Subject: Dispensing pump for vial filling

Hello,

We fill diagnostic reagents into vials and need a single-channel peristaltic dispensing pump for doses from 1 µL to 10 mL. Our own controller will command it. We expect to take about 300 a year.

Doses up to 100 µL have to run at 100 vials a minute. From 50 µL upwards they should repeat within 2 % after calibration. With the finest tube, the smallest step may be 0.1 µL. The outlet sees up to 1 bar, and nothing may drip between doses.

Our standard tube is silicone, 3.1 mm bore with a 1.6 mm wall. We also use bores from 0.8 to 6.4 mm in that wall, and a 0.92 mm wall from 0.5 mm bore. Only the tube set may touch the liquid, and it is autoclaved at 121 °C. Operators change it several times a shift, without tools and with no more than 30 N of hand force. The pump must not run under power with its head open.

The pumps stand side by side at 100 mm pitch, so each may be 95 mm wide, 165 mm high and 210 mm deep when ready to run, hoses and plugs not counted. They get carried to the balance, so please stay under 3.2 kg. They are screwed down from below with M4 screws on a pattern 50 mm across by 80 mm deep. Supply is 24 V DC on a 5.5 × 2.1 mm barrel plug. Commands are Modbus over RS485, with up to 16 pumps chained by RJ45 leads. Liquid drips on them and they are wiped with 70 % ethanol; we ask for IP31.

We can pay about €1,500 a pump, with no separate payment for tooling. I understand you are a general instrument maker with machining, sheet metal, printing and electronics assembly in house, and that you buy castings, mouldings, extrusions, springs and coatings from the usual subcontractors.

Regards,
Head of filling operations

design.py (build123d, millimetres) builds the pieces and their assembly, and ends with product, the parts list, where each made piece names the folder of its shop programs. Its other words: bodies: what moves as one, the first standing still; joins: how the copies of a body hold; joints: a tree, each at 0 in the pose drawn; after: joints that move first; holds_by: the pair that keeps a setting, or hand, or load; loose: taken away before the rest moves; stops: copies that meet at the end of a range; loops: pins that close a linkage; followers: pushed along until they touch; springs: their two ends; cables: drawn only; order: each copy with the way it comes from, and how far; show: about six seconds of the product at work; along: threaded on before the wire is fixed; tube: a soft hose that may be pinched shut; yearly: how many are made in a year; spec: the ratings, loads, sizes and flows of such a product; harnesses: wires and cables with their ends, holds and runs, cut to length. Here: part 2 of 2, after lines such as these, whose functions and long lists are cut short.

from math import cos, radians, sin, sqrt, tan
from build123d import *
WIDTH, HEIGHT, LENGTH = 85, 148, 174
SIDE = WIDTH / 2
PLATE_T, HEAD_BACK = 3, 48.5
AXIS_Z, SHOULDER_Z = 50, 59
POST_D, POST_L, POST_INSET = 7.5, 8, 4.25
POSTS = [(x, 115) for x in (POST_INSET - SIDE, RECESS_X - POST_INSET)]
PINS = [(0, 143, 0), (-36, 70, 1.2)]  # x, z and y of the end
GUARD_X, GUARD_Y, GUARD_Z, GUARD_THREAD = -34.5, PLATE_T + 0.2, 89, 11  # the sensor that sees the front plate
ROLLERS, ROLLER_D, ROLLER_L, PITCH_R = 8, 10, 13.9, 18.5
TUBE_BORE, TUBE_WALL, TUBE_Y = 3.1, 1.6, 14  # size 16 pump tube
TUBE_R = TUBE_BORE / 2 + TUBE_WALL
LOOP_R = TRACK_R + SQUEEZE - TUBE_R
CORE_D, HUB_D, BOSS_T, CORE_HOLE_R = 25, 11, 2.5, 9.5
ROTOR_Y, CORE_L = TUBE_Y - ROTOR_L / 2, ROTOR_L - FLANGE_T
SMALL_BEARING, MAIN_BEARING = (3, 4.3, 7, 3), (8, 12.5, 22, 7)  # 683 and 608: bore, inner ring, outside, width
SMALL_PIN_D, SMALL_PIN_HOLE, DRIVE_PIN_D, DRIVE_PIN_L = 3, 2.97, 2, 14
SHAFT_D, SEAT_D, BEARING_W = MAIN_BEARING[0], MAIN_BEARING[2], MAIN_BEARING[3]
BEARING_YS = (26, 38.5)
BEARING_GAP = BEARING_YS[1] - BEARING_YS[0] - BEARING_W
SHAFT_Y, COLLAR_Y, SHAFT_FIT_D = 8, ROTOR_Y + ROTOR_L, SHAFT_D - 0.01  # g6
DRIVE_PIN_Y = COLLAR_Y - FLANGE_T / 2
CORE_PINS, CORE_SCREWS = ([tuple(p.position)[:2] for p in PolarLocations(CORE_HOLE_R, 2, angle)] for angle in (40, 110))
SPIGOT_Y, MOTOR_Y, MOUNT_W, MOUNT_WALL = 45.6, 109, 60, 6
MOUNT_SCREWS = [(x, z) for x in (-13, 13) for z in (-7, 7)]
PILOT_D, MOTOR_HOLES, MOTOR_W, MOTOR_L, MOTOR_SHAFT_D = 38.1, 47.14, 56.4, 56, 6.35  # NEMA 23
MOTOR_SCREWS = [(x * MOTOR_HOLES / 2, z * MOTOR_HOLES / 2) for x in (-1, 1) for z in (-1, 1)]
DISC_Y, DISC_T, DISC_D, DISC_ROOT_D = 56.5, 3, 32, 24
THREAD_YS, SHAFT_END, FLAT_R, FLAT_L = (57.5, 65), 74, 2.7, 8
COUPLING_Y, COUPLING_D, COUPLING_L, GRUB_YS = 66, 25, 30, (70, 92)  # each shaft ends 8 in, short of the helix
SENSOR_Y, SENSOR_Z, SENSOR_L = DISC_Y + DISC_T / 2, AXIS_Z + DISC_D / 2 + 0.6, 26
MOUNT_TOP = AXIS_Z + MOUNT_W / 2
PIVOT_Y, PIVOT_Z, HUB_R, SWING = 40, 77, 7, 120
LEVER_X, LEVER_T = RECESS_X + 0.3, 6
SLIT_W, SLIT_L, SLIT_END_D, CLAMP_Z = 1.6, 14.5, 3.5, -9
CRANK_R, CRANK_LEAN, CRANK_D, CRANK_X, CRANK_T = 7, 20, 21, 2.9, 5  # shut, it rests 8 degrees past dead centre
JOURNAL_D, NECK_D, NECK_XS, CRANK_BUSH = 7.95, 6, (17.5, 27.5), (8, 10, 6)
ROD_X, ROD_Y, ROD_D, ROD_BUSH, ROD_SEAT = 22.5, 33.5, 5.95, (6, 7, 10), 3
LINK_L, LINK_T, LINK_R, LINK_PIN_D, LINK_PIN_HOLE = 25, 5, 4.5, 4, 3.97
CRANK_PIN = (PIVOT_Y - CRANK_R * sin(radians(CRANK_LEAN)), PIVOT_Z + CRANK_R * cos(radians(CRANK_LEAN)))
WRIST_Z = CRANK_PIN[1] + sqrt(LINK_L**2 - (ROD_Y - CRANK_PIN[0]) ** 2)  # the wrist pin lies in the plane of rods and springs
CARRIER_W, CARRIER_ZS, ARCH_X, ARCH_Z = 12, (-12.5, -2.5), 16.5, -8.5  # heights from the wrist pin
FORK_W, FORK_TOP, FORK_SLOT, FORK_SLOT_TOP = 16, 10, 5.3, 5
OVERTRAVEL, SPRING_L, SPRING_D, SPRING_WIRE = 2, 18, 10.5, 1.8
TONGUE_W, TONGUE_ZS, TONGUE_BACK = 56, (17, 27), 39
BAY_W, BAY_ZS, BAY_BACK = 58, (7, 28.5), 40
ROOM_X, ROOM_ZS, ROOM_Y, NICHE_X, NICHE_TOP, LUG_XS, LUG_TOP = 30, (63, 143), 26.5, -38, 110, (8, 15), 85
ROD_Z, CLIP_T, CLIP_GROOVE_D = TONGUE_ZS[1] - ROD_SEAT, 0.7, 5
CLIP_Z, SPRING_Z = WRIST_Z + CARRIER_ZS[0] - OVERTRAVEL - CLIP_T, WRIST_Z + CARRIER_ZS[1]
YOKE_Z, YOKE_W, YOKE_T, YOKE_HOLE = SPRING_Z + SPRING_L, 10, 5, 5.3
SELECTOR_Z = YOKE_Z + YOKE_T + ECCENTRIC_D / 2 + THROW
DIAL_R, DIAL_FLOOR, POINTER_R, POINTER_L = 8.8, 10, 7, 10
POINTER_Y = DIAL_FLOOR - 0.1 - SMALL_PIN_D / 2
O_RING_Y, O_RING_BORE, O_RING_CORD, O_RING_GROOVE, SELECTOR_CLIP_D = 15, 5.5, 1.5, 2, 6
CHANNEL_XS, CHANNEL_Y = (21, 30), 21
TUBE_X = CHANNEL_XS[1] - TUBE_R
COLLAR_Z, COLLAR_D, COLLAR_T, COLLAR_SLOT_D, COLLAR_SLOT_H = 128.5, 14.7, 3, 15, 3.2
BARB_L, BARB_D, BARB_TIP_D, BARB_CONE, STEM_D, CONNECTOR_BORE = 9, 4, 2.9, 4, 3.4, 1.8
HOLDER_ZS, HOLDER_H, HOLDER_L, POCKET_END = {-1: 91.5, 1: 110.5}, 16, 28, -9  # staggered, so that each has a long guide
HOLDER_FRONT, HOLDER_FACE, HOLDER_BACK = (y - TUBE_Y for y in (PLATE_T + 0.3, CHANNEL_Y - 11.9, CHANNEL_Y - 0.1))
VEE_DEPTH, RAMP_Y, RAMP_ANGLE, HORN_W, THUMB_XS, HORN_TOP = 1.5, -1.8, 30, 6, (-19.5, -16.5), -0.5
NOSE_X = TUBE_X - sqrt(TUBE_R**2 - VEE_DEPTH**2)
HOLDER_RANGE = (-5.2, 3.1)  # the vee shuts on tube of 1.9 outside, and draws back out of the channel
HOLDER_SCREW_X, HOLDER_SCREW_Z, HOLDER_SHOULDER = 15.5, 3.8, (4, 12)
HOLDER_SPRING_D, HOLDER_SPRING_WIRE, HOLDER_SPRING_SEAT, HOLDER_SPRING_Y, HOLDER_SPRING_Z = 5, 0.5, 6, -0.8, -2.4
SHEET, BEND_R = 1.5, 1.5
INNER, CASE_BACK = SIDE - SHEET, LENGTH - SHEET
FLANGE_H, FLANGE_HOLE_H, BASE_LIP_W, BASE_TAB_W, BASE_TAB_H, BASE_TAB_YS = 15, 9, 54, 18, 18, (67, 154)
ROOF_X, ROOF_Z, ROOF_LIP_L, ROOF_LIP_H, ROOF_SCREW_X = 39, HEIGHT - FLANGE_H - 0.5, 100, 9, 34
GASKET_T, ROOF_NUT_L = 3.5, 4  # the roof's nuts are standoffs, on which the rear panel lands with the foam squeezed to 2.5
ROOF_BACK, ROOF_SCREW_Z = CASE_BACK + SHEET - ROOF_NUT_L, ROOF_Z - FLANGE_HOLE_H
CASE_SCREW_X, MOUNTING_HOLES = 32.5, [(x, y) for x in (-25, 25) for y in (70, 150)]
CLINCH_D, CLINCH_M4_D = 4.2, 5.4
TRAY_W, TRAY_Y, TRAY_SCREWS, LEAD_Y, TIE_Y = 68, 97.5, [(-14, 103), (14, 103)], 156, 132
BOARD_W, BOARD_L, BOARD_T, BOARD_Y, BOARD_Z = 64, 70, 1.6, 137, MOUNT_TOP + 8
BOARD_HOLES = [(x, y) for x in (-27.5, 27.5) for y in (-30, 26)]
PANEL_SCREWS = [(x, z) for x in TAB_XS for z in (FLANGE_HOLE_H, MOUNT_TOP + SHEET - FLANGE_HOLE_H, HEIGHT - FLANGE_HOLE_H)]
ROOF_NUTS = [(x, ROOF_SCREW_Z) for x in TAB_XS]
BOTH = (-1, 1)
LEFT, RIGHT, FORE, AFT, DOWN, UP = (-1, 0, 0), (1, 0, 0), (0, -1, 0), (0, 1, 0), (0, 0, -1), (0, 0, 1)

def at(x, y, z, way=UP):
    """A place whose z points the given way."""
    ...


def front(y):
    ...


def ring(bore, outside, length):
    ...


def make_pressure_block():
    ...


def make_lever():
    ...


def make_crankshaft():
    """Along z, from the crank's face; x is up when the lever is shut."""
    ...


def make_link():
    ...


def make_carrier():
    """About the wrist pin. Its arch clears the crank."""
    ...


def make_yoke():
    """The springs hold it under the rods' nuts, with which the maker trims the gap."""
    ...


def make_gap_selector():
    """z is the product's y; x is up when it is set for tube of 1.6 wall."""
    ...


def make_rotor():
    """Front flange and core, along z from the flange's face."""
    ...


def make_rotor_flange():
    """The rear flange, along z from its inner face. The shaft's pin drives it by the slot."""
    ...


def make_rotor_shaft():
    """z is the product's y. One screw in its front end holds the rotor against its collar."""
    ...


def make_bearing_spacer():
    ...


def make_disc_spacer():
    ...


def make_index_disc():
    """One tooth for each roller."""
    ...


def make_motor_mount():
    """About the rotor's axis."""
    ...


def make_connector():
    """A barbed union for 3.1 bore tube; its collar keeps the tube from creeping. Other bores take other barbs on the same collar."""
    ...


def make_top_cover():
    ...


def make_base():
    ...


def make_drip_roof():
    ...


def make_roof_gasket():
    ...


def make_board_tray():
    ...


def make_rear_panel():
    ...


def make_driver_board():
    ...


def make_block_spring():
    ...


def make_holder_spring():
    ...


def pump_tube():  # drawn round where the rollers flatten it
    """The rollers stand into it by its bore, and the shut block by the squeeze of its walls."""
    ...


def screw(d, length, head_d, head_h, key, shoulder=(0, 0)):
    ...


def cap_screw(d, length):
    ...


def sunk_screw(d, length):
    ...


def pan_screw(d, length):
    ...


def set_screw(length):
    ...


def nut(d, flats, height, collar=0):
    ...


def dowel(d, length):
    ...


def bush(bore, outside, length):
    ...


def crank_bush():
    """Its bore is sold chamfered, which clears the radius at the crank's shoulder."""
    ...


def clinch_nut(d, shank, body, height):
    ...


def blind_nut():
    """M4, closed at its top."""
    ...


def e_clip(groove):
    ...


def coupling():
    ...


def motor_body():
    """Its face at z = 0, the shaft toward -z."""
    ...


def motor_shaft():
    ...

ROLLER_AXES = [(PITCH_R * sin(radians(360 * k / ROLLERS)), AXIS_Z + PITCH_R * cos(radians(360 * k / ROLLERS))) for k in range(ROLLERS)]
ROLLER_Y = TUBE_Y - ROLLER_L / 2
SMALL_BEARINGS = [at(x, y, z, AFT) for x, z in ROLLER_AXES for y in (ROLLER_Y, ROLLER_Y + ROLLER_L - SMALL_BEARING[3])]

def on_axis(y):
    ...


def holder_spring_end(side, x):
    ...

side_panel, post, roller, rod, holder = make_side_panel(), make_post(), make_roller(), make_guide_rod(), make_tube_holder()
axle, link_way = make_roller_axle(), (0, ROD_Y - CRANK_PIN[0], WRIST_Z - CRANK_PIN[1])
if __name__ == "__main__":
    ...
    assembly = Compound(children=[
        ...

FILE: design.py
        Location() * make_pressure_block(),  # Pressure block-1
        *[at(s * ROD_X, ROD_Y, ROD_Z) * rod for s in BOTH],  # Guide rod
        *[at(s * ROD_X, ROD_Y, TONGUE_ZS[0], DOWN) * cap_screw(3, 12) for s in BOTH],  # Rod screw
        *[at(s * ROD_X, ROD_Y, z) * bush(*ROD_BUSH) for z in (BAY_ZS[1], ROOM_ZS[0] - ROD_BUSH[2], WRIST_Z + CARRIER_ZS[0]) for s in BOTH],  # Rod bush
        *[at(s * ROD_X, ROD_Y, CLIP_Z) * e_clip(CLIP_GROOVE_D) for s in BOTH],  # Rod clip
        *[at(s * ROD_X, ROD_Y, SPRING_Z) * make_block_spring() for s in BOTH],  # Block spring
        at(0, ROD_Y, YOKE_Z) * make_yoke(),  # Yoke-1
        *[at(s * ROD_X, ROD_Y, YOKE_Z + YOKE_T) * nut(5, 8, 4.7, 1.5) for s in BOTH],  # Spring nut
        at(0, 0, SELECTOR_Z, AFT) * make_gap_selector(),  # Gap selector-1
        at(-POINTER_R, POINTER_Y, SELECTOR_Z, RIGHT) * dowel(SMALL_PIN_D, POINTER_L),  # Selector pin-1
        at(0, O_RING_Y, SELECTOR_Z, AFT) * Torus((O_RING_BORE + O_RING_CORD) / 2, O_RING_CORD / 2),  # Selector ring-1
        at(0, ROOM_Y + 0.1, SELECTOR_Z, AFT) * e_clip(SELECTOR_CLIP_D),  # Selector clip-1
        at(0, ROD_Y, WRIST_Z) * make_carrier(),  # Carrier-1
        at(-FORK_W / 2, ROD_Y, WRIST_Z, RIGHT) * dowel(LINK_PIN_D, FORK_W),  # Wrist pin-1
        Location(Plane((-LINK_T / 2, *CRANK_PIN), x_dir=link_way, z_dir=RIGHT)) * make_link(),  # Link-1
        at(CRANK_X, PIVOT_Y, PIVOT_Z, RIGHT) * make_crankshaft(),  # Crankshaft-1
        at(CRANK_X + CRANK_T - 10.2, *CRANK_PIN, RIGHT) * dowel(LINK_PIN_D, 10),  # Crank pin-1
        *[at(x, PIVOT_Y, PIVOT_Z, RIGHT) * crank_bush() for x in (LUG_XS[0], LEVER_X - 0.1 - CRANK_BUSH[2])],  # Crank bush
        Pos(LEVER_X, PIVOT_Y, PIVOT_Z) * make_lever(),  # Lever-1
        at(LEVER_X + LEVER_T / 2, PIVOT_Y - HUB_R, PIVOT_Z + CLAMP_Z, FORE) * cap_screw(3, 12),  # Lever screw-1
        on_axis(ROTOR_Y) * make_rotor(),  # Rotor-1
        on_axis(ROTOR_Y + CORE_L) * make_rotor_flange(),  # Rotor flange-1
        *[on_axis(COLLAR_Y - 0.2) * at(x, y, 0, DOWN) * dowel(SMALL_PIN_D, 8) for x, y in CORE_PINS],  # Flange pin
        *[on_axis(COLLAR_Y) * at(x, y, 0) * sunk_screw(3, 8) for x, y in CORE_SCREWS],  # Flange screw
        at(0, ROTOR_Y - BOSS_T, AXIS_Z, FORE) * sunk_screw(4, 12),  # Rotor screw-1
        *[at(x, ROLLER_Y, z, AFT) * roller for x, z in ROLLER_AXES],  # Roller
        *[at(x, TUBE_Y, z, AFT) * axle for x, z in ROLLER_AXES],  # Roller axle
        *[place * ring(*SMALL_BEARING[:2], SMALL_BEARING[3]) for place in SMALL_BEARINGS],  # Roller bearing inner
        *[place * ring(SMALL_BEARING[1] + 0.3, *SMALL_BEARING[2:]) for place in SMALL_BEARINGS],  # Roller bearing outer
        on_axis(0) * make_rotor_shaft(),  # Rotor shaft-1
        at(0, DRIVE_PIN_Y, AXIS_Z - DRIVE_PIN_L / 2) * dowel(DRIVE_PIN_D, DRIVE_PIN_L),  # Drive pin-1
        *[on_axis(y) * ring(*MAIN_BEARING[:2], BEARING_W) for y in BEARING_YS],  # Main bearing inner
        *[on_axis(y) * ring(MAIN_BEARING[1] + 0.5, SEAT_D, BEARING_W) for y in BEARING_YS],  # Main bearing outer
        on_axis(BEARING_YS[0] + BEARING_W) * make_bearing_spacer(),  # Bearing spacer-1
        on_axis(BEARING_YS[0] + BEARING_W) * ring(17.5, 21.5, BEARING_GAP),  # Wave spring-1
        on_axis(BEARING_YS[1] + BEARING_W) * make_disc_spacer(),  # Disc spacer-1
        on_axis(DISC_Y) * make_index_disc(),  # Index disc-1
        on_axis(DISC_Y + DISC_T) * nut(8, 13, 4),  # Shaft nut-1
        on_axis(COUPLING_Y) * coupling(),  # Coupling-1
        *[at(0, y, AXIS_Z + FLAT_R + 6) * set_screw(6) for y in GRUB_YS],  # Coupling screw
        Pos(0, 0, AXIS_Z) * make_motor_mount(),  # Motor mount-1
        *[at(x, HEAD_BACK + MOUNT_WALL - 3.2, AXIS_Z + z, AFT) * cap_screw(3, 10) for x, z in MOUNT_SCREWS],  # Mount screw
        on_axis(MOTOR_Y) * motor_body(),  # Motor-1
        on_axis(MOTOR_Y) * motor_shaft(),  # Motor shaft-1
        *[at(x, MOTOR_Y + 5, AXIS_Z + z, AFT) * cap_screw(4, 12) for x, z in MOTOR_SCREWS],  # Motor screw
        at(0, SENSOR_Y, SENSOR_Z) * dowel(5, SENSOR_L),  # Index sensor-1
        at(0, SENSOR_Y, MOUNT_TOP) * nut(5, 8, 2.5),  # Sensor nut-1
        *[Pos(s * NOSE_X, TUBE_Y, z) * Rot(Y=90 - s * 90) * holder for s, z in HOLDER_ZS.items()],  # Tube holder
        *[at(s * HOLDER_SCREW_X, CHANNEL_Y - HOLDER_SHOULDER[1], z + s * HOLDER_SCREW_Z, FORE) * screw(3, 17, 7, 3, 2, HOLDER_SHOULDER) for s, z in HOLDER_ZS.items()],  # Holder screw
        *[at(*holder_spring_end(s, POCKET_END), (s, 0, 0)) * make_holder_spring() for s in BOTH],  # Holder spring
        Location() * pump_tube(),  # Pump tube-1
        *[at(s * TUBE_X, TUBE_Y, COLLAR_Z) * make_connector() for s in BOTH],  # Connector
        Location() * make_base(),  # Base-1
        *[Location(Plane.YZ.offset(x)) * side_panel for x in (-SIDE, INNER)],  # Side panel
        Pos(0, 0, HEIGHT) * Rot(Y=180) * make_top_cover(),  # Top cover-1
        Location(front(LENGTH)) * make_rear_panel(),  # Rear panel-1
        *[at(s * CASE_SCREW_X, HEAD_BACK + SHEET, FLANGE_HOLE_H, AFT) * pan_screw(4, 8) for s in BOTH],  # Case screw
        *[at(x, y, SHEET) * blind_nut() for x, y in MOUNTING_HOLES],  # Mounting nut
        *[at(x, CASE_BACK - SHEET, z, FORE) * clinch_nut(3, CLINCH_D, 6.3, 1.5) for x, z in PANEL_SCREWS],  # Panel nut
        *[at(x, LENGTH, z, AFT) * pan_screw(3, 8) for x, z in PANEL_SCREWS + ROOF_NUTS],  # Panel screw
        Pos(0, 0, ROOF_Z) * Rot(Y=180) * make_drip_roof(),  # Drip roof-1
        *[at(s * ROOF_SCREW_X, HEAD_BACK + SHEET, ROOF_SCREW_Z, AFT) * cap_screw(3, 8) for s in BOTH],  # Roof screw
        *[at(x, ROOF_BACK - SHEET, z, AFT) * ring(3, CLINCH_D, ROOF_NUT_L) for x, z in ROOF_NUTS],  # Roof nut
        Location(front(CASE_BACK)) * make_roof_gasket(),  # Roof gasket-1
        Pos(0, 0, MOUNT_TOP + SHEET) * Rot(Y=180) * make_board_tray(),  # Board tray-1
        *[at(x, y, MOUNT_TOP + SHEET) * pan_screw(3, 6) for x, y in TRAY_SCREWS],  # Tray screw
        *[at(x, BOARD_Y + y, MOUNT_TOP) * ring(3, CLINCH_D, BOARD_Z - MOUNT_TOP) for x, y in BOARD_HOLES],  # Standoff
        at(0, BOARD_Y, BOARD_Z) * make_driver_board(),  # Driver board-1
        *[at(x, BOARD_Y + y, BOARD_Z + BOARD_T) * pan_screw(3, 6) for x, y in BOARD_HOLES],  # Board screw
    ])


def made(name, material, finish, **more):
    return {name: {"folder": name.lower().replace(" ", "_"), "material": material, "finish": finish, **more}}


def thread(male, d, pitch, start, end):
    return {"male": male, "d": d, "pitch": pitch, "from": start, "to": end}


def copies(name, *numbers):
    """The copies with these numbers, or the first so many."""
    return [f"{name}-{n}" for n in (numbers if len(numbers) > 1 else range(1, numbers[0] + 1))]


def put(what, way=UP, travel=30):
    return {"put": what if isinstance(what, list) else [what], "from": way, "travel": travel}


def put_by(what, *path):
    return {"put": what if isinstance(what, list) else [what], "path": path}


def act(name, joint, grip, place, by, curve, hold="Head body-1"):
    """One move of the hand; the curve is joint value against newtons."""
    return {"act": name, "joint": joint, "from": curve[0][0], "to": curve[-1][0], "grip": grip, "at": place, "hold": hold, "by": by, "curve": curve, "source": "worked"}


def spin(angle):
    return {"rotor": angle, **{f"roller {k}": -angle * (2 * PITCH_R + ROLLER_D) / ROLLER_D for k in EACH_ROLLER}}


def roller_steps(k):
    """Two bearings are pressed by their outer rings into a roller, with the axle between them; then it is stood in the rotor."""
    first, second = (put([f"Roller bearing outer-{n}", f"Roller bearing inner-{n}"], way, 10) for n, way in ((2 * k - 1, FORE), (2 * k, AFT)))
    return [{"group": f"roller {k}", "steps": [{"put": [f"Roller-{k}"]}, first, put(f"Roller axle-{k}", AFT), second]}, put(f"@roller {k}", AFT)]


ALLOY, SHEET_ALLOY, STAINLESS, STEEL = "aluminium 6061-T6", "aluminium 5052-H32", "stainless steel 303", "stainless steel"
CRANK_STEEL = "stainless steel 17-4PH"  # bar bought aged, H1150
MOTOR = "stepper motor NEMA 23, 1.8 deg, 2 A, 1.2 Nm, 8 W"  # holding torque; at the board's 1.65 A peak it gives 0.7 Nm
EACH_ROLLER = range(1, ROLLERS + 1)
DROP = WRIST_Z - (PIVOT_Z + CRANK_R * cos(radians(SWING - CRANK_LEAN)) + sqrt(LINK_L**2 - (PIVOT_Y + CRANK_R * sin(radians(SWING - CRANK_LEAN)) - ROD_Y) ** 2))
LEVER_TIP, POST_GRIP = [LEVER_X + LEVER_T / 2, 2.4, 8], [POSTS[1][0], -POST_L / 2, POSTS[1][1]]
TAB_GRIP, TUBE_GRIP = [NOSE_X + THUMB_XS[1], TUBE_Y + (HOLDER_FRONT + HOLDER_FACE) / 2, HOLDER_ZS[1] - HOLDER_H / 4], [-LOOP_R - 0.3, TUBE_Y, AXIS_Z + 4]
BARB_Z = COLLAR_Z + COLLAR_T / 2 + BARB_L
LOCKED = [("Shaft nut", 1, "Rotor shaft-1"), ("Coupling screw", 2, "Coupling-1"), ("Motor screw", 4, "Motor mount-1"),
          ("Mount screw", 4, "Head body-1"), ("Holder screw", 2, "Head body-1"), ("Case screw", 2, "Head body-1"),
          ("Roof screw", 2, "Head body-1"), ("Guard sensor", 1, "Head body-1"), ("Flange screw", 2, "Rotor-1")]
HOLDERS = [(1, -1, "left holder"), (2, 1, "right holder")]
PLATE_MAGNETS = copies("Magnet", 3, 4)
CLAMP_LOAD = [*copies("Block spring", 2), ["Crankshaft-1", "Crank bush-1"], ["Guide rod-1", "Rod bush-5"], ["Pump tube-1", "Pressure block-1"]]

product = {
    "name": "Microliter peristaltic dispensing pump",
    "yearly": 300,
    "pieces": {
        **made("Head body", ALLOY, "aluminium"), **made("Front plate", ALLOY, "aluminium"), **made("Pressure block", ALLOY, "aluminium"),
        **made("Lever", ALLOY, "aluminium"), **made("Carrier", ALLOY, "aluminium"), **made("Rotor", ALLOY, "aluminium"),
        **made("Motor mount", ALLOY, "aluminium"), **made("Post", STAINLESS, STEEL), **made("Roller", STAINLESS, STEEL),
        **made("Crankshaft", CRANK_STEEL, STEEL), **made("Bearing spacer", STAINLESS, STEEL), **made("Disc spacer", STAINLESS, STEEL),
        **made("Guide rod", STAINLESS, STEEL), **made("Rotor shaft", STAINLESS, STEEL), **made("Roller axle", STAINLESS, STEEL),
        **made("Rotor flange", ALLOY, "aluminium"), **made("Yoke", "stainless steel 304", STEEL), **made("Gap selector", STAINLESS, STEEL),
        **made("Drip roof", SHEET_ALLOY, "aluminium"), **made("Roof gasket", "foam", "black rubber"),
        **made("Link", "phosphor bronze", "bronze"), **made("Index disc", "mild steel S235", "zinc steel"),
        **made("Tube holder", "acetal (POM)", "black plastic"), **made("Connector", "stainless steel 316", STEEL),
        **made("Block spring", "stainless steel 304", STEEL), **made("Holder spring", "stainless steel 304", STEEL),
        **made("Base", SHEET_ALLOY, "aluminium"), **made("Side panel", SHEET_ALLOY, "aluminium"), **made("Top cover", SHEET_ALLOY, "aluminium"),
        **made("Rear panel", SHEET_ALLOY, "aluminium"), **made("Board tray", SHEET_ALLOY, "aluminium"), **made("Driver board", "FR4", "green plastic"),
        "Motor": {"bought": MOTOR, "material": "steel", "finish": "black paint", "grams": 690},
        "Motor shaft": {"bought": MOTOR, "material": "steel", "finish": "steel"},
        "Coupling": {"bought": "helical beam coupling 6.35 x 6.35, D25 L30, 2 Nm", "material": "aluminium", "finish": "aluminium", "grams": 34,
                     "threads": [thread(False, 4, 0.7, [COUPLING_D / 2, 0, y - COUPLING_Y], [MOTOR_SHAFT_D / 2, 0, y - COUPLING_Y]) for y in GRUB_YS]},
        **{name: {"bought": f"inductive sensor M5, range 1.5, {kind}, 24 V 0.2 W", "material": STEEL, "finish": STEEL,
                  "threads": [thread(True, 5, 0.5, [0, 0, 0], [0, 0, SENSOR_L - 4])]} for name, kind in (("Index sensor", "NPN"), ("Guard sensor", "PNP"))},
        "Pump tube": {"bought": "silicone pump tube size 16, 3.1 x 1.6", "material": "silicone", "finish": "white rubber", "tube": 2 * TUBE_R},
        "Holder screw": {"bought": "shoulder screw 4x12 M3, stainless", "material": STEEL, "finish": STEEL, "threads": [thread(True, 3, 0.5, [0, 0, -12], [0, 0, -17])]},
        "Rod bush": {"bought": "polymer sleeve bearing 6x7x10", "material": "acetal (POM)", "finish": "dark grey plastic"},
        "Crank bush": {"bought": "oiled sintered bronze sleeve bearing 8x10x6", "material": "sintered bronze", "finish": "bronze"},
        "Mounting nut": {"bought": "blind self-clinching nut M4", "material": "steel", "finish": "zinc steel", "threads": [thread(False, 4, 0.7, [0, 0, -0.9], [0, 0, 8])]},
        "Wave spring": {"bought": "multi-turn wave spring 17.5x21.5, 40 N at 5.5, preloads bearing 608", "material": "spring steel", "finish": "steel"},
        **{name: {"bought": part, "material": STEEL, "finish": STEEL} for name, part in {
            "Post screw": "ISO4762 M3x8", "Lever screw": "ISO4762 M3x12", "Rod screw": "ISO4762 M3x12", "Rotor screw": "ISO10642 M4x12",
            "Flange screw": "ISO10642 M3x8", "Flange pin": "ISO2338 3x8", "Drive pin": "ISO2338 2x14", "Selector pin": "ISO2338 3x10", "Plate pin": "ISO2338 6x12",
            "Roller bearing inner": "BEARING 683", "Roller bearing outer": "BEARING 683",  # all bearings are sealed, 2RS
            "Main bearing inner": "BEARING 608", "Main bearing outer": "BEARING 608"}.items()},
        **{name: {"bought": part} for name, part in {
            "Mount screw": "ISO4762 M3x10", "Roof screw": "ISO4762 M3x8",
            "Motor screw": "ISO4762 M4x12", "Coupling screw": "ISO4026 M4x6", "Case screw": "ISO7045 M4x8",
            "Panel screw": "ISO7045 M3x8", "Tray screw": "ISO7045 M3x6", "Board screw": "ISO7045 M3x6", "Spring nut": "ISO7040 M5",
            "Shaft nut": "ISO4035 M8x1", "Sensor nut": "ISO4035 M5x0.5",
            "Rod clip": "DIN6799 5", "Selector clip": "DIN6799 6", "Selector ring": "ORING 5.5x1.5",
            "Wrist pin": "ISO2338 4x16", "Crank pin": "ISO2338 4x10",
            "Panel nut": "CLINCH M3", "Roof nut": "STANDOFF M3x4", "Standoff": "STANDOFF M3x8", "Magnet": "MAGNET 8x2"}.items()},
    },
    "bodies": {
        "frame": ["Head body-1"],
        "rotor": ["Rotor-1", "Rotor flange-1", "Rotor screw-1", "Rotor shaft-1", "Drive pin-1", "Bearing spacer-1", "Disc spacer-1", "Index disc-1",
                  "Shaft nut-1", "Coupling-1", "Motor shaft-1", *copies("Roller axle", ROLLERS), *copies("Roller bearing inner", 2 * ROLLERS),
                  *(c for name in ("Flange pin", "Flange screw", "Coupling screw", "Main bearing inner") for c in copies(name, 2))],
        **{f"roller {k}": [f"Roller-{k}", *copies("Roller bearing outer", 2 * k - 1, 2 * k)] for k in EACH_ROLLER},
        "lever": ["Lever-1", "Lever screw-1", "Crankshaft-1", "Crank pin-1"],
        "link": ["Link-1"],
        "carrier": ["Carrier-1", "Wrist pin-1", *copies("Rod bush", 5, 6)],
        "block": ["Pressure block-1", "Yoke-1", *(c for name in ("Guide rod", "Rod screw", "Rod clip", "Spring nut") for c in copies(name, 2))],
        "selector": ["Gap selector-1", "Selector pin-1", "Selector ring-1", "Selector clip-1"],
        "plate": ["Front plate-1", *copies("Post", 2), *copies("Post screw", 2), *PLATE_MAGNETS],
        "left holder": ["Tube holder-1"],
        "right holder": ["Tube holder-2"],
        "tube": ["Pump tube-1", *copies("Connector", 2)],
    },
    "joins": [
        *([c, "Head body-1", "press"] for c in (*copies("Plate pin", 2), *copies("Rod bush", 4), *copies("Crank bush", 2))),
        *([c, "Head body-1", "glue"] for c in copies("Magnet", 2)), *([c, "Front plate-1", "glue"] for c in PLATE_MAGNETS),
        ["Roof gasket-1", "Rear panel-1", "glue"],  # self-adhesive closed-cell EPDM
        *([c, part, "glue"] for name, count, part in LOCKED for c in copies(name, count)),  # thread locker
        *([f"Rod screw-{n}", f"Guide rod-{n}", "glue"] for n in (1, 2)),  # thread locker
        ["Wrist pin-1", "Carrier-1", "press"], ["Crank pin-1", "Crankshaft-1", "press"], ["Lever-1", "Crankshaft-1", "clamp"],
        ["Lever-1", "Crankshaft-1", "glue"], ["Drive pin-1", "Rotor shaft-1", "glue"],  # retaining compound
        *([c, "Carrier-1", "press"] for c in copies("Rod bush", 5, 6)),
        ["Selector pin-1", "Gap selector-1", "press"], ["Selector clip-1", "Gap selector-1", "snap"],
        *([f"Rod clip-{n}", f"Guide rod-{n}", "snap"] for n in (1, 2)),
        *([c, "Rotor-1", "press"] for c in copies("Flange pin", 2)),
        *([f"Roller bearing outer-{n}", f"Roller-{(n + 1) // 2}", "press"] for n in range(1, 2 * ROLLERS + 1)),
        *([c, "Pump tube-1", "press"] for c in copies("Connector", 2)),  # the tube is stretched over the barb
        *([c, side, "weld"] for c in ("Base-1", "Top cover-1") for side in copies("Side panel", 2)),  # spot welds through the tabs
        # Nuts and standoffs are self-clinching: the sheet is pressed into a groove in their shanks
        *([c, "Base-1", "crimp"] for c in (*copies("Mounting nut", 4), *copies("Panel nut", 1, 4))),
        *([c, "Top cover-1", "crimp"] for c in copies("Panel nut", 3, 6)), *([c, "Drip roof-1", "crimp"] for c in copies("Roof nut", 2)),
        *([c, "Board tray-1", "crimp"] for c in (*copies("Standoff", 4), *copies("Panel nut", 2, 5))),
    ],
    "joints": [
        {"name": "rotor", "type": "hinge", "on": "frame", "moves": "rotor", "at": [0, BEARING_YS[0], AXIS_Z], "axis": AFT},
        *({"name": f"roller {k}", "type": "hinge", "on": "rotor", "moves": f"roller {k}", "at": [x, TUBE_Y, z], "axis": AFT} for k, (x, z) in enumerate(ROLLER_AXES, 1)),
        {"name": "lever", "type": "hinge", "on": "frame", "moves": "lever", "at": [LEVER_X, PIVOT_Y, PIVOT_Z], "axis": LEFT, "range": [0, SWING],
         "after": {"plate": 60}},
        {"name": "link", "type": "hinge", "on": "lever", "moves": "link", "at": [0, *CRANK_PIN], "axis": LEFT},
        {"name": "carrier", "type": "slide", "on": "frame", "moves": "carrier", "at": [0, ROD_Y, WRIST_Z], "axis": UP, "range": [-DROP, 0.1]},
        {"name": "block", "type": "slide", "on": "carrier", "moves": "block", "at": [0, ROD_Y, WRIST_Z], "axis": UP, "range": [-0.1, OVERTRAVEL]},
        {"name": "selector", "type": "hinge", "on": "frame", "moves": "selector", "at": [0, O_RING_Y, SELECTOR_Z], "axis": FORE, "range": [0, 180],
         "after": {"plate": 60, "lever": SWING}, "holds_by": ["Selector ring-1", "Head body-1"]},
        {"name": "plate", "type": "slide", "on": "frame", "moves": "plate", "at": [0, 0, PINS[0][1]], "axis": FORE, "range": [0, 60], "loose": True},  # on its magnets
        *({"name": name, "type": "slide", "on": "frame", "moves": name, "at": [s * NOSE_X, TUBE_Y, HOLDER_ZS[s]], "axis": [-s, 0, 0], "range": HOLDER_RANGE}
          for _, s, name in HOLDERS),
        {"name": "tube", "type": "slide", "on": "frame", "moves": "tube", "at": [0, TUBE_Y, COLLAR_Z], "axis": FORE, "range": [0, 40], "loose": True,
         "after": {"plate": 60, "lever": SWING, "left holder": HOLDER_RANGE[1], "right holder": HOLDER_RANGE[1]}},
    ],
    "loops": [{"between": ["link", "carrier"], "at": [0, ROD_Y, WRIST_Z], "axis": LEFT}],
    "followers": [{"joint": "block", "between": ["Yoke-1", "Gap selector-1"], "toward": 1}],
    "stops": [
        *({"joint": "lever", "at": angle, "between": ["Lever-1", "Head body-1"]} for angle in (0, SWING)),
        {"joint": "block", "at": OVERTRAVEL, "between": ["Rod clip-1", "Carrier-1"]},
        *({"joint": "selector", "at": angle, "between": ["Selector pin-1", "Head body-1"]} for angle in (0, 180)),
        *({"joint": name, "at": end, "between": [f"Tube holder-{n}", f"Holder screw-{n}"]} for n, _, name in HOLDERS for end in HOLDER_RANGE),
    ],
    "springs": [
        *({"copy": f"Block spring-{n}", "from": ["carrier", [s * ROD_X, ROD_Y, SPRING_Z]], "to": ["block", [s * ROD_X, ROD_Y, YOKE_Z]]} for n, s in enumerate(BOTH, 1)),
        *({"copy": f"Holder spring-{n}", "from": ["frame", holder_spring_end(s, POCKET_END)],
           "to": [name, holder_spring_end(s, NOSE_X - HOLDER_SPRING_SEAT)]} for n, s, name in HOLDERS),
    ],
    "harnesses": [
        {"name": "Motor leads", "after": "Board screw-1",
         "ends": {"board": {"board": "Driver board-1", "ref": "J4"},
                  "motor": {"on": "Motor-1", "by": "lead", "at": [-MOTOR_W / 2, LEAD_Y, AXIS_Z], "out": LEFT, "row": AFT}},
         "holds": {"tie": {"tie": "Board tray-1", "at": [-TRAY_W / 2 - 2.3, TIE_Y, MOUNT_TOP + SHEET / 2], "along": FORE}},
         "runs": [{"via": ["motor", 50, "tie", 90, [-36, 116, 97], [-22, 130, 117], "board"], "cover": "sleeve"}],
         "wires": [[net, f"board.{n}", f"motor.{n}", f"AWG22 {colour}", 1.2]
                   for n, (net, colour) in enumerate([("B1", "red"), ("B2", "blue"), ("A2", "green"), ("A1", "black")], 1)]},
        {"name": "Sensor lead", "after": "Board screw-1",
         "ends": {"board": {"board": "Driver board-1", "ref": "J5"},
                  "sensor": {"on": "Index sensor-1", "by": "lead", "at": [0, SENSOR_Y, SENSOR_Z + SENSOR_L], "out": UP}},
         "runs": [["sensor", 95, [6, 83, 126], "board"]],
         "cables": [{"kind": "3x0.14 cable", "d": 3, "from": "board", "to": "sensor",
                     "cores": [["+24V", "1", "1", "brown", 0.01], ["SENSE", "2", "2", "black", 0.01], ["GND", "3", "3", "blue", 0.01]]}]},
        {"name": "Guard lead", "after": "Board screw-1",
         "ends": {"board": {"board": "Driver board-1", "ref": "J7"},
                  "sensor": {"on": "Guard sensor-1", "by": "lead", "at": [GUARD_X, GUARD_Y + SENSOR_L, GUARD_Z], "out": AFT}},
         "runs": [["sensor", 115, [-32, 60, 95], [-15, 92, 118], "board"]],
         "cables": [{"kind": "3x0.14 cable", "d": 3, "from": "board", "to": "sensor",
                     "cores": [["+24V", "1", "1", "brown", 0.01], ["GUARD", "2", "2", "black", 0.01], ["GND", "3", "3", "blue", 0.01]]}]},
    ],
    "order": [
        {"put": ["Head body-1"]},
        put(copies("Plate pin", 2) + copies("Magnet", 2), FORE),
        put_by(copies("Rod bush", 2), [0, 0, -12], [0, -40, 0]), put_by(copies("Rod bush", 3, 4), [0, 0, 12], [0, 30, 0]),
        put_by("Crank bush-1", [-8, 0, 0], [0, 20, 0]), put("Crank bush-2", RIGHT),
        {"group": "crank", "steps": [{"put": ["Crankshaft-1"]}, put("Crank pin-1", LEFT)]}, put_by("@crank", [-35, 0, 0], [0, 30, 0]),
        put("Lever-1", RIGHT), put("Lever screw-1", FORE, 50),
        {"group": "selector", "steps": [{"put": ["Gap selector-1"]}, put("Selector pin-1", LEFT), put("Selector ring-1", AFT)]}, put("@selector", FORE, 40),
        put_by("Selector clip-1", [9, 0, 0], [0, 30, 0]),
        {"group": "carrier", "steps": [{"put": ["Carrier-1"]}, put("Link-1", AFT), put("Wrist pin-1", LEFT, 50), put(copies("Rod bush", 5, 6))]},
        put_by("@carrier", [-6, 0, 0], [0, 30, 0]),
        put(copies("Block spring", 2), AFT), put("Yoke-1", AFT), put(copies("Guide rod", 2), DOWN, 145),
        put(copies("Rod clip", 2), AFT), put_by(copies("Spring nut", 2), [0, 0, 7.5], [0, 30, 0]),
        put_by("Pressure block-1", [0, 0, -6], [0, -45, 0]), put(copies("Rod screw", 2), DOWN, 35), put("Guard sensor-1", AFT, 50),
        # The shaft goes through the front bearing first, and centres all that follows
        put(["Main bearing outer-1", "Main bearing inner-1"], AFT),
        {"group": "shaft", "steps": [{"put": ["Rotor shaft-1"]}, put("Drive pin-1")]}, put("@shaft", FORE, 80),
        put(["Bearing spacer-1", "Wave spring-1"], AFT, 50), put(["Main bearing outer-2", "Main bearing inner-2"], AFT, 50),
        put("Motor mount-1", AFT, 40), put(copies("Mount screw", 4), AFT, 70),
        put("Disc spacer-1", AFT, 70), put("Index disc-1", AFT, 70), put("Shaft nut-1", AFT, 70), put("Coupling-1", AFT, 70),
        put(["Motor-1", "Motor shaft-1"], AFT), put(copies("Motor screw", 4), AFT, 70), put(copies("Coupling screw", 2), UP, 40),
        put("Index sensor-1"), put("Sensor nut-1"),
        {"group": "tray", "steps": [{"put": ["Board tray-1"]}, put(copies("Standoff", 4), DOWN), put(copies("Panel nut", 2, 5), FORE, 10)]},
        put("@tray"), put(copies("Tray screw", 2)), put("Driver board-1"), put(copies("Board screw", 4)),
        {"group": "roof", "steps": [{"put": ["Drip roof-1"]}, put_by(copies("Roof nut", 2), [0, -5, 0], [0, 0, -20])]},
        put("@roof", AFT, 130), put_by(copies("Roof screw", 2), [0, 10, 0], [0, 0, -10], [0, 0, -2]),
        # The case is welded and anodised before its steel nuts go in
        {"group": "case", "steps": [{"put": ["Base-1"]}, put("Side panel-1", LEFT), put("Side panel-2", RIGHT), put("Top cover-1"),
                                    put_by(copies("Mounting nut", 4), [0, 0, 20], [0, 120, 0]),
                                    put_by(copies("Panel nut", 1, 4), [0, -5, 0], [0, 0, 20], [0, 20, 0]),
                                    put_by(copies("Panel nut", 3, 6), [0, -5, 0], [0, 0, -20], [0, 20, 0])]},
        put("@case", AFT, 130), put(copies("Case screw", 2), AFT, 140),
        {"group": "panel", "steps": [{"put": ["Rear panel-1"]}, put("Roof gasket-1", FORE)]}, put("@panel", AFT), put(copies("Panel screw", 8), AFT),
        *(step for n, s, name in HOLDERS for step in (
            {"group": name, "steps": [{"put": [f"Tube holder-{n}"]}, put(f"Holder spring-{n}", (-s, 0, 0))]}, put(f"@{name}", FORE), put(f"Holder screw-{n}", FORE))),
        # The rotor goes on from the front, and comes off that way to be washed
        {"group": "rotor", "steps": [{"put": ["Rotor-1"]}, put(copies("Flange pin", 2), AFT), *(step for k in EACH_ROLLER for step in roller_steps(k)),
                                     put("Rotor flange-1", AFT), put(copies("Flange screw", 2), AFT)]},
        put("@rotor", FORE), put("Rotor screw-1", FORE),
        {"group": "tube", "steps": [{"put": ["Pump tube-1"]}, put(copies("Connector", 2))]}, put("@tube", FORE),
        {"group": "plate", "steps": [{"put": ["Front plate-1"]}, put(PLATE_MAGNETS, AFT), put(copies("Post", 2), FORE), put(copies("Post screw", 2), FORE)]},
        put("@plate", FORE),
    ],

    "spec": {
        "size": [WIDTH, POST_L + LENGTH + 2.4, HEIGHT], "grams": 2850, "volts": 24, "watts": 36, "ip": 31, "bar": 1.5, "rpm": 600, "range_c": [0, 40],
        "mates": [["Motor mount-1", "NEMA 23"]],
        "wetted": ["Pump tube-1", *copies("Connector", 2)], "meets": ["water", "ethanol", "autoclave"],  # only the tube set is autoclaved, off the pump
        # The rollers' pinches carry the liquid along this passage and shut it at rest
        "flows": [{"of": "water", "bar": 1.5, "in": [-TUBE_X, TUBE_Y, BARB_Z - 1], "out": [TUBE_X, TUBE_Y, BARB_Z - 1], "bore": CONNECTOR_BORE}],
        "work": [{"drive": "lever", "by": "hand", "out": "carrier", "travel": 10, "newtons": 250}],
        "loads": [{"joint": "lever", "newtons": 30}, {"joint": "rotor", "newton_metres": 1.2}, {"in": "Pump tube-1", "bar": 1.5}],
        "acts": [
            {"act": "lift", "mate": "bench", "grip": "Side panel-2", "at": [SIDE, 85, 100], "by": ["weight"], "curve": [[0, 28], [100, 28]], "source": "worked"},
            act("pull the front plate off", "plate", "Post-2", POST_GRIP, PLATE_MAGNETS, [[0, 21], [1, 9.5], [3, 3.5], [10, 0.4], [60, 0]]),
            act("open the lever", "lever", "Lever-1", LEVER_TIP, CLAMP_LOAD, [[0, 10], [8, 6], [20, 0], [45, -7], [48, -4.5], [54, -2], [80, -0.6], [SWING, -0.1]]),
            act("draw a tube holder back", "right holder", "Tube holder-2", TAB_GRIP, ["Holder spring-2"], [[HOLDER_RANGE[0], 2.7], [0, 4], [HOLDER_RANGE[1], 4.8]]),
            act("take the tube out", "tube", "Pump tube-1", TUBE_GRIP, ["spring-back of the bent tube"], [[0, 0.6], [11, 0.5], [15, 0.1], [40, 0.1]]),
            {"act": "hose on barb", "mate": "hose 3.1", "grip": "Connector-2", "at": [TUBE_X, TUBE_Y, BARB_Z], "hold": "Connector-2",
             "by": ["stretch of the hose"], "curve": [[0, 0], [BARB_CONE, 16], [BARB_L, 20]], "source": "worked"},
            act("lay the tube in", "tube", "Pump tube-1", TUBE_GRIP, ["spring-back of the bent tube"], [[40, 0.1], [15, 0.1], [11, 0.5], [0, 0.6]]),
            act("close the lever", "lever", "Lever-1", LEVER_TIP, CLAMP_LOAD, [[SWING, 0.3], [80, 1.2], [54, 4], [48, 10], [45, 16], [40, 17], [20, 12], [8, 5], [0, 1]]),
            act("put the front plate on", "plate", "Post-2", POST_GRIP, PLATE_MAGNETS, [[60, 0], [10, -0.4], [3, -3.5], [1, -9.5], [0, -21]]),
        ],
    },
    "show": [
        {"move": {"plate": 60}, "seconds": 0.6}, {"move": {"lever": SWING}, "seconds": 1}, {"move": {"lever": 0}, "seconds": 1},
        {"move": spin(240), "seconds": 1.6, "steady": True},
        {"move": {"plate": 0}, "seconds": 0.6}, {"move": spin(1080), "seconds": 1.6, "steady": True},
    ],
}
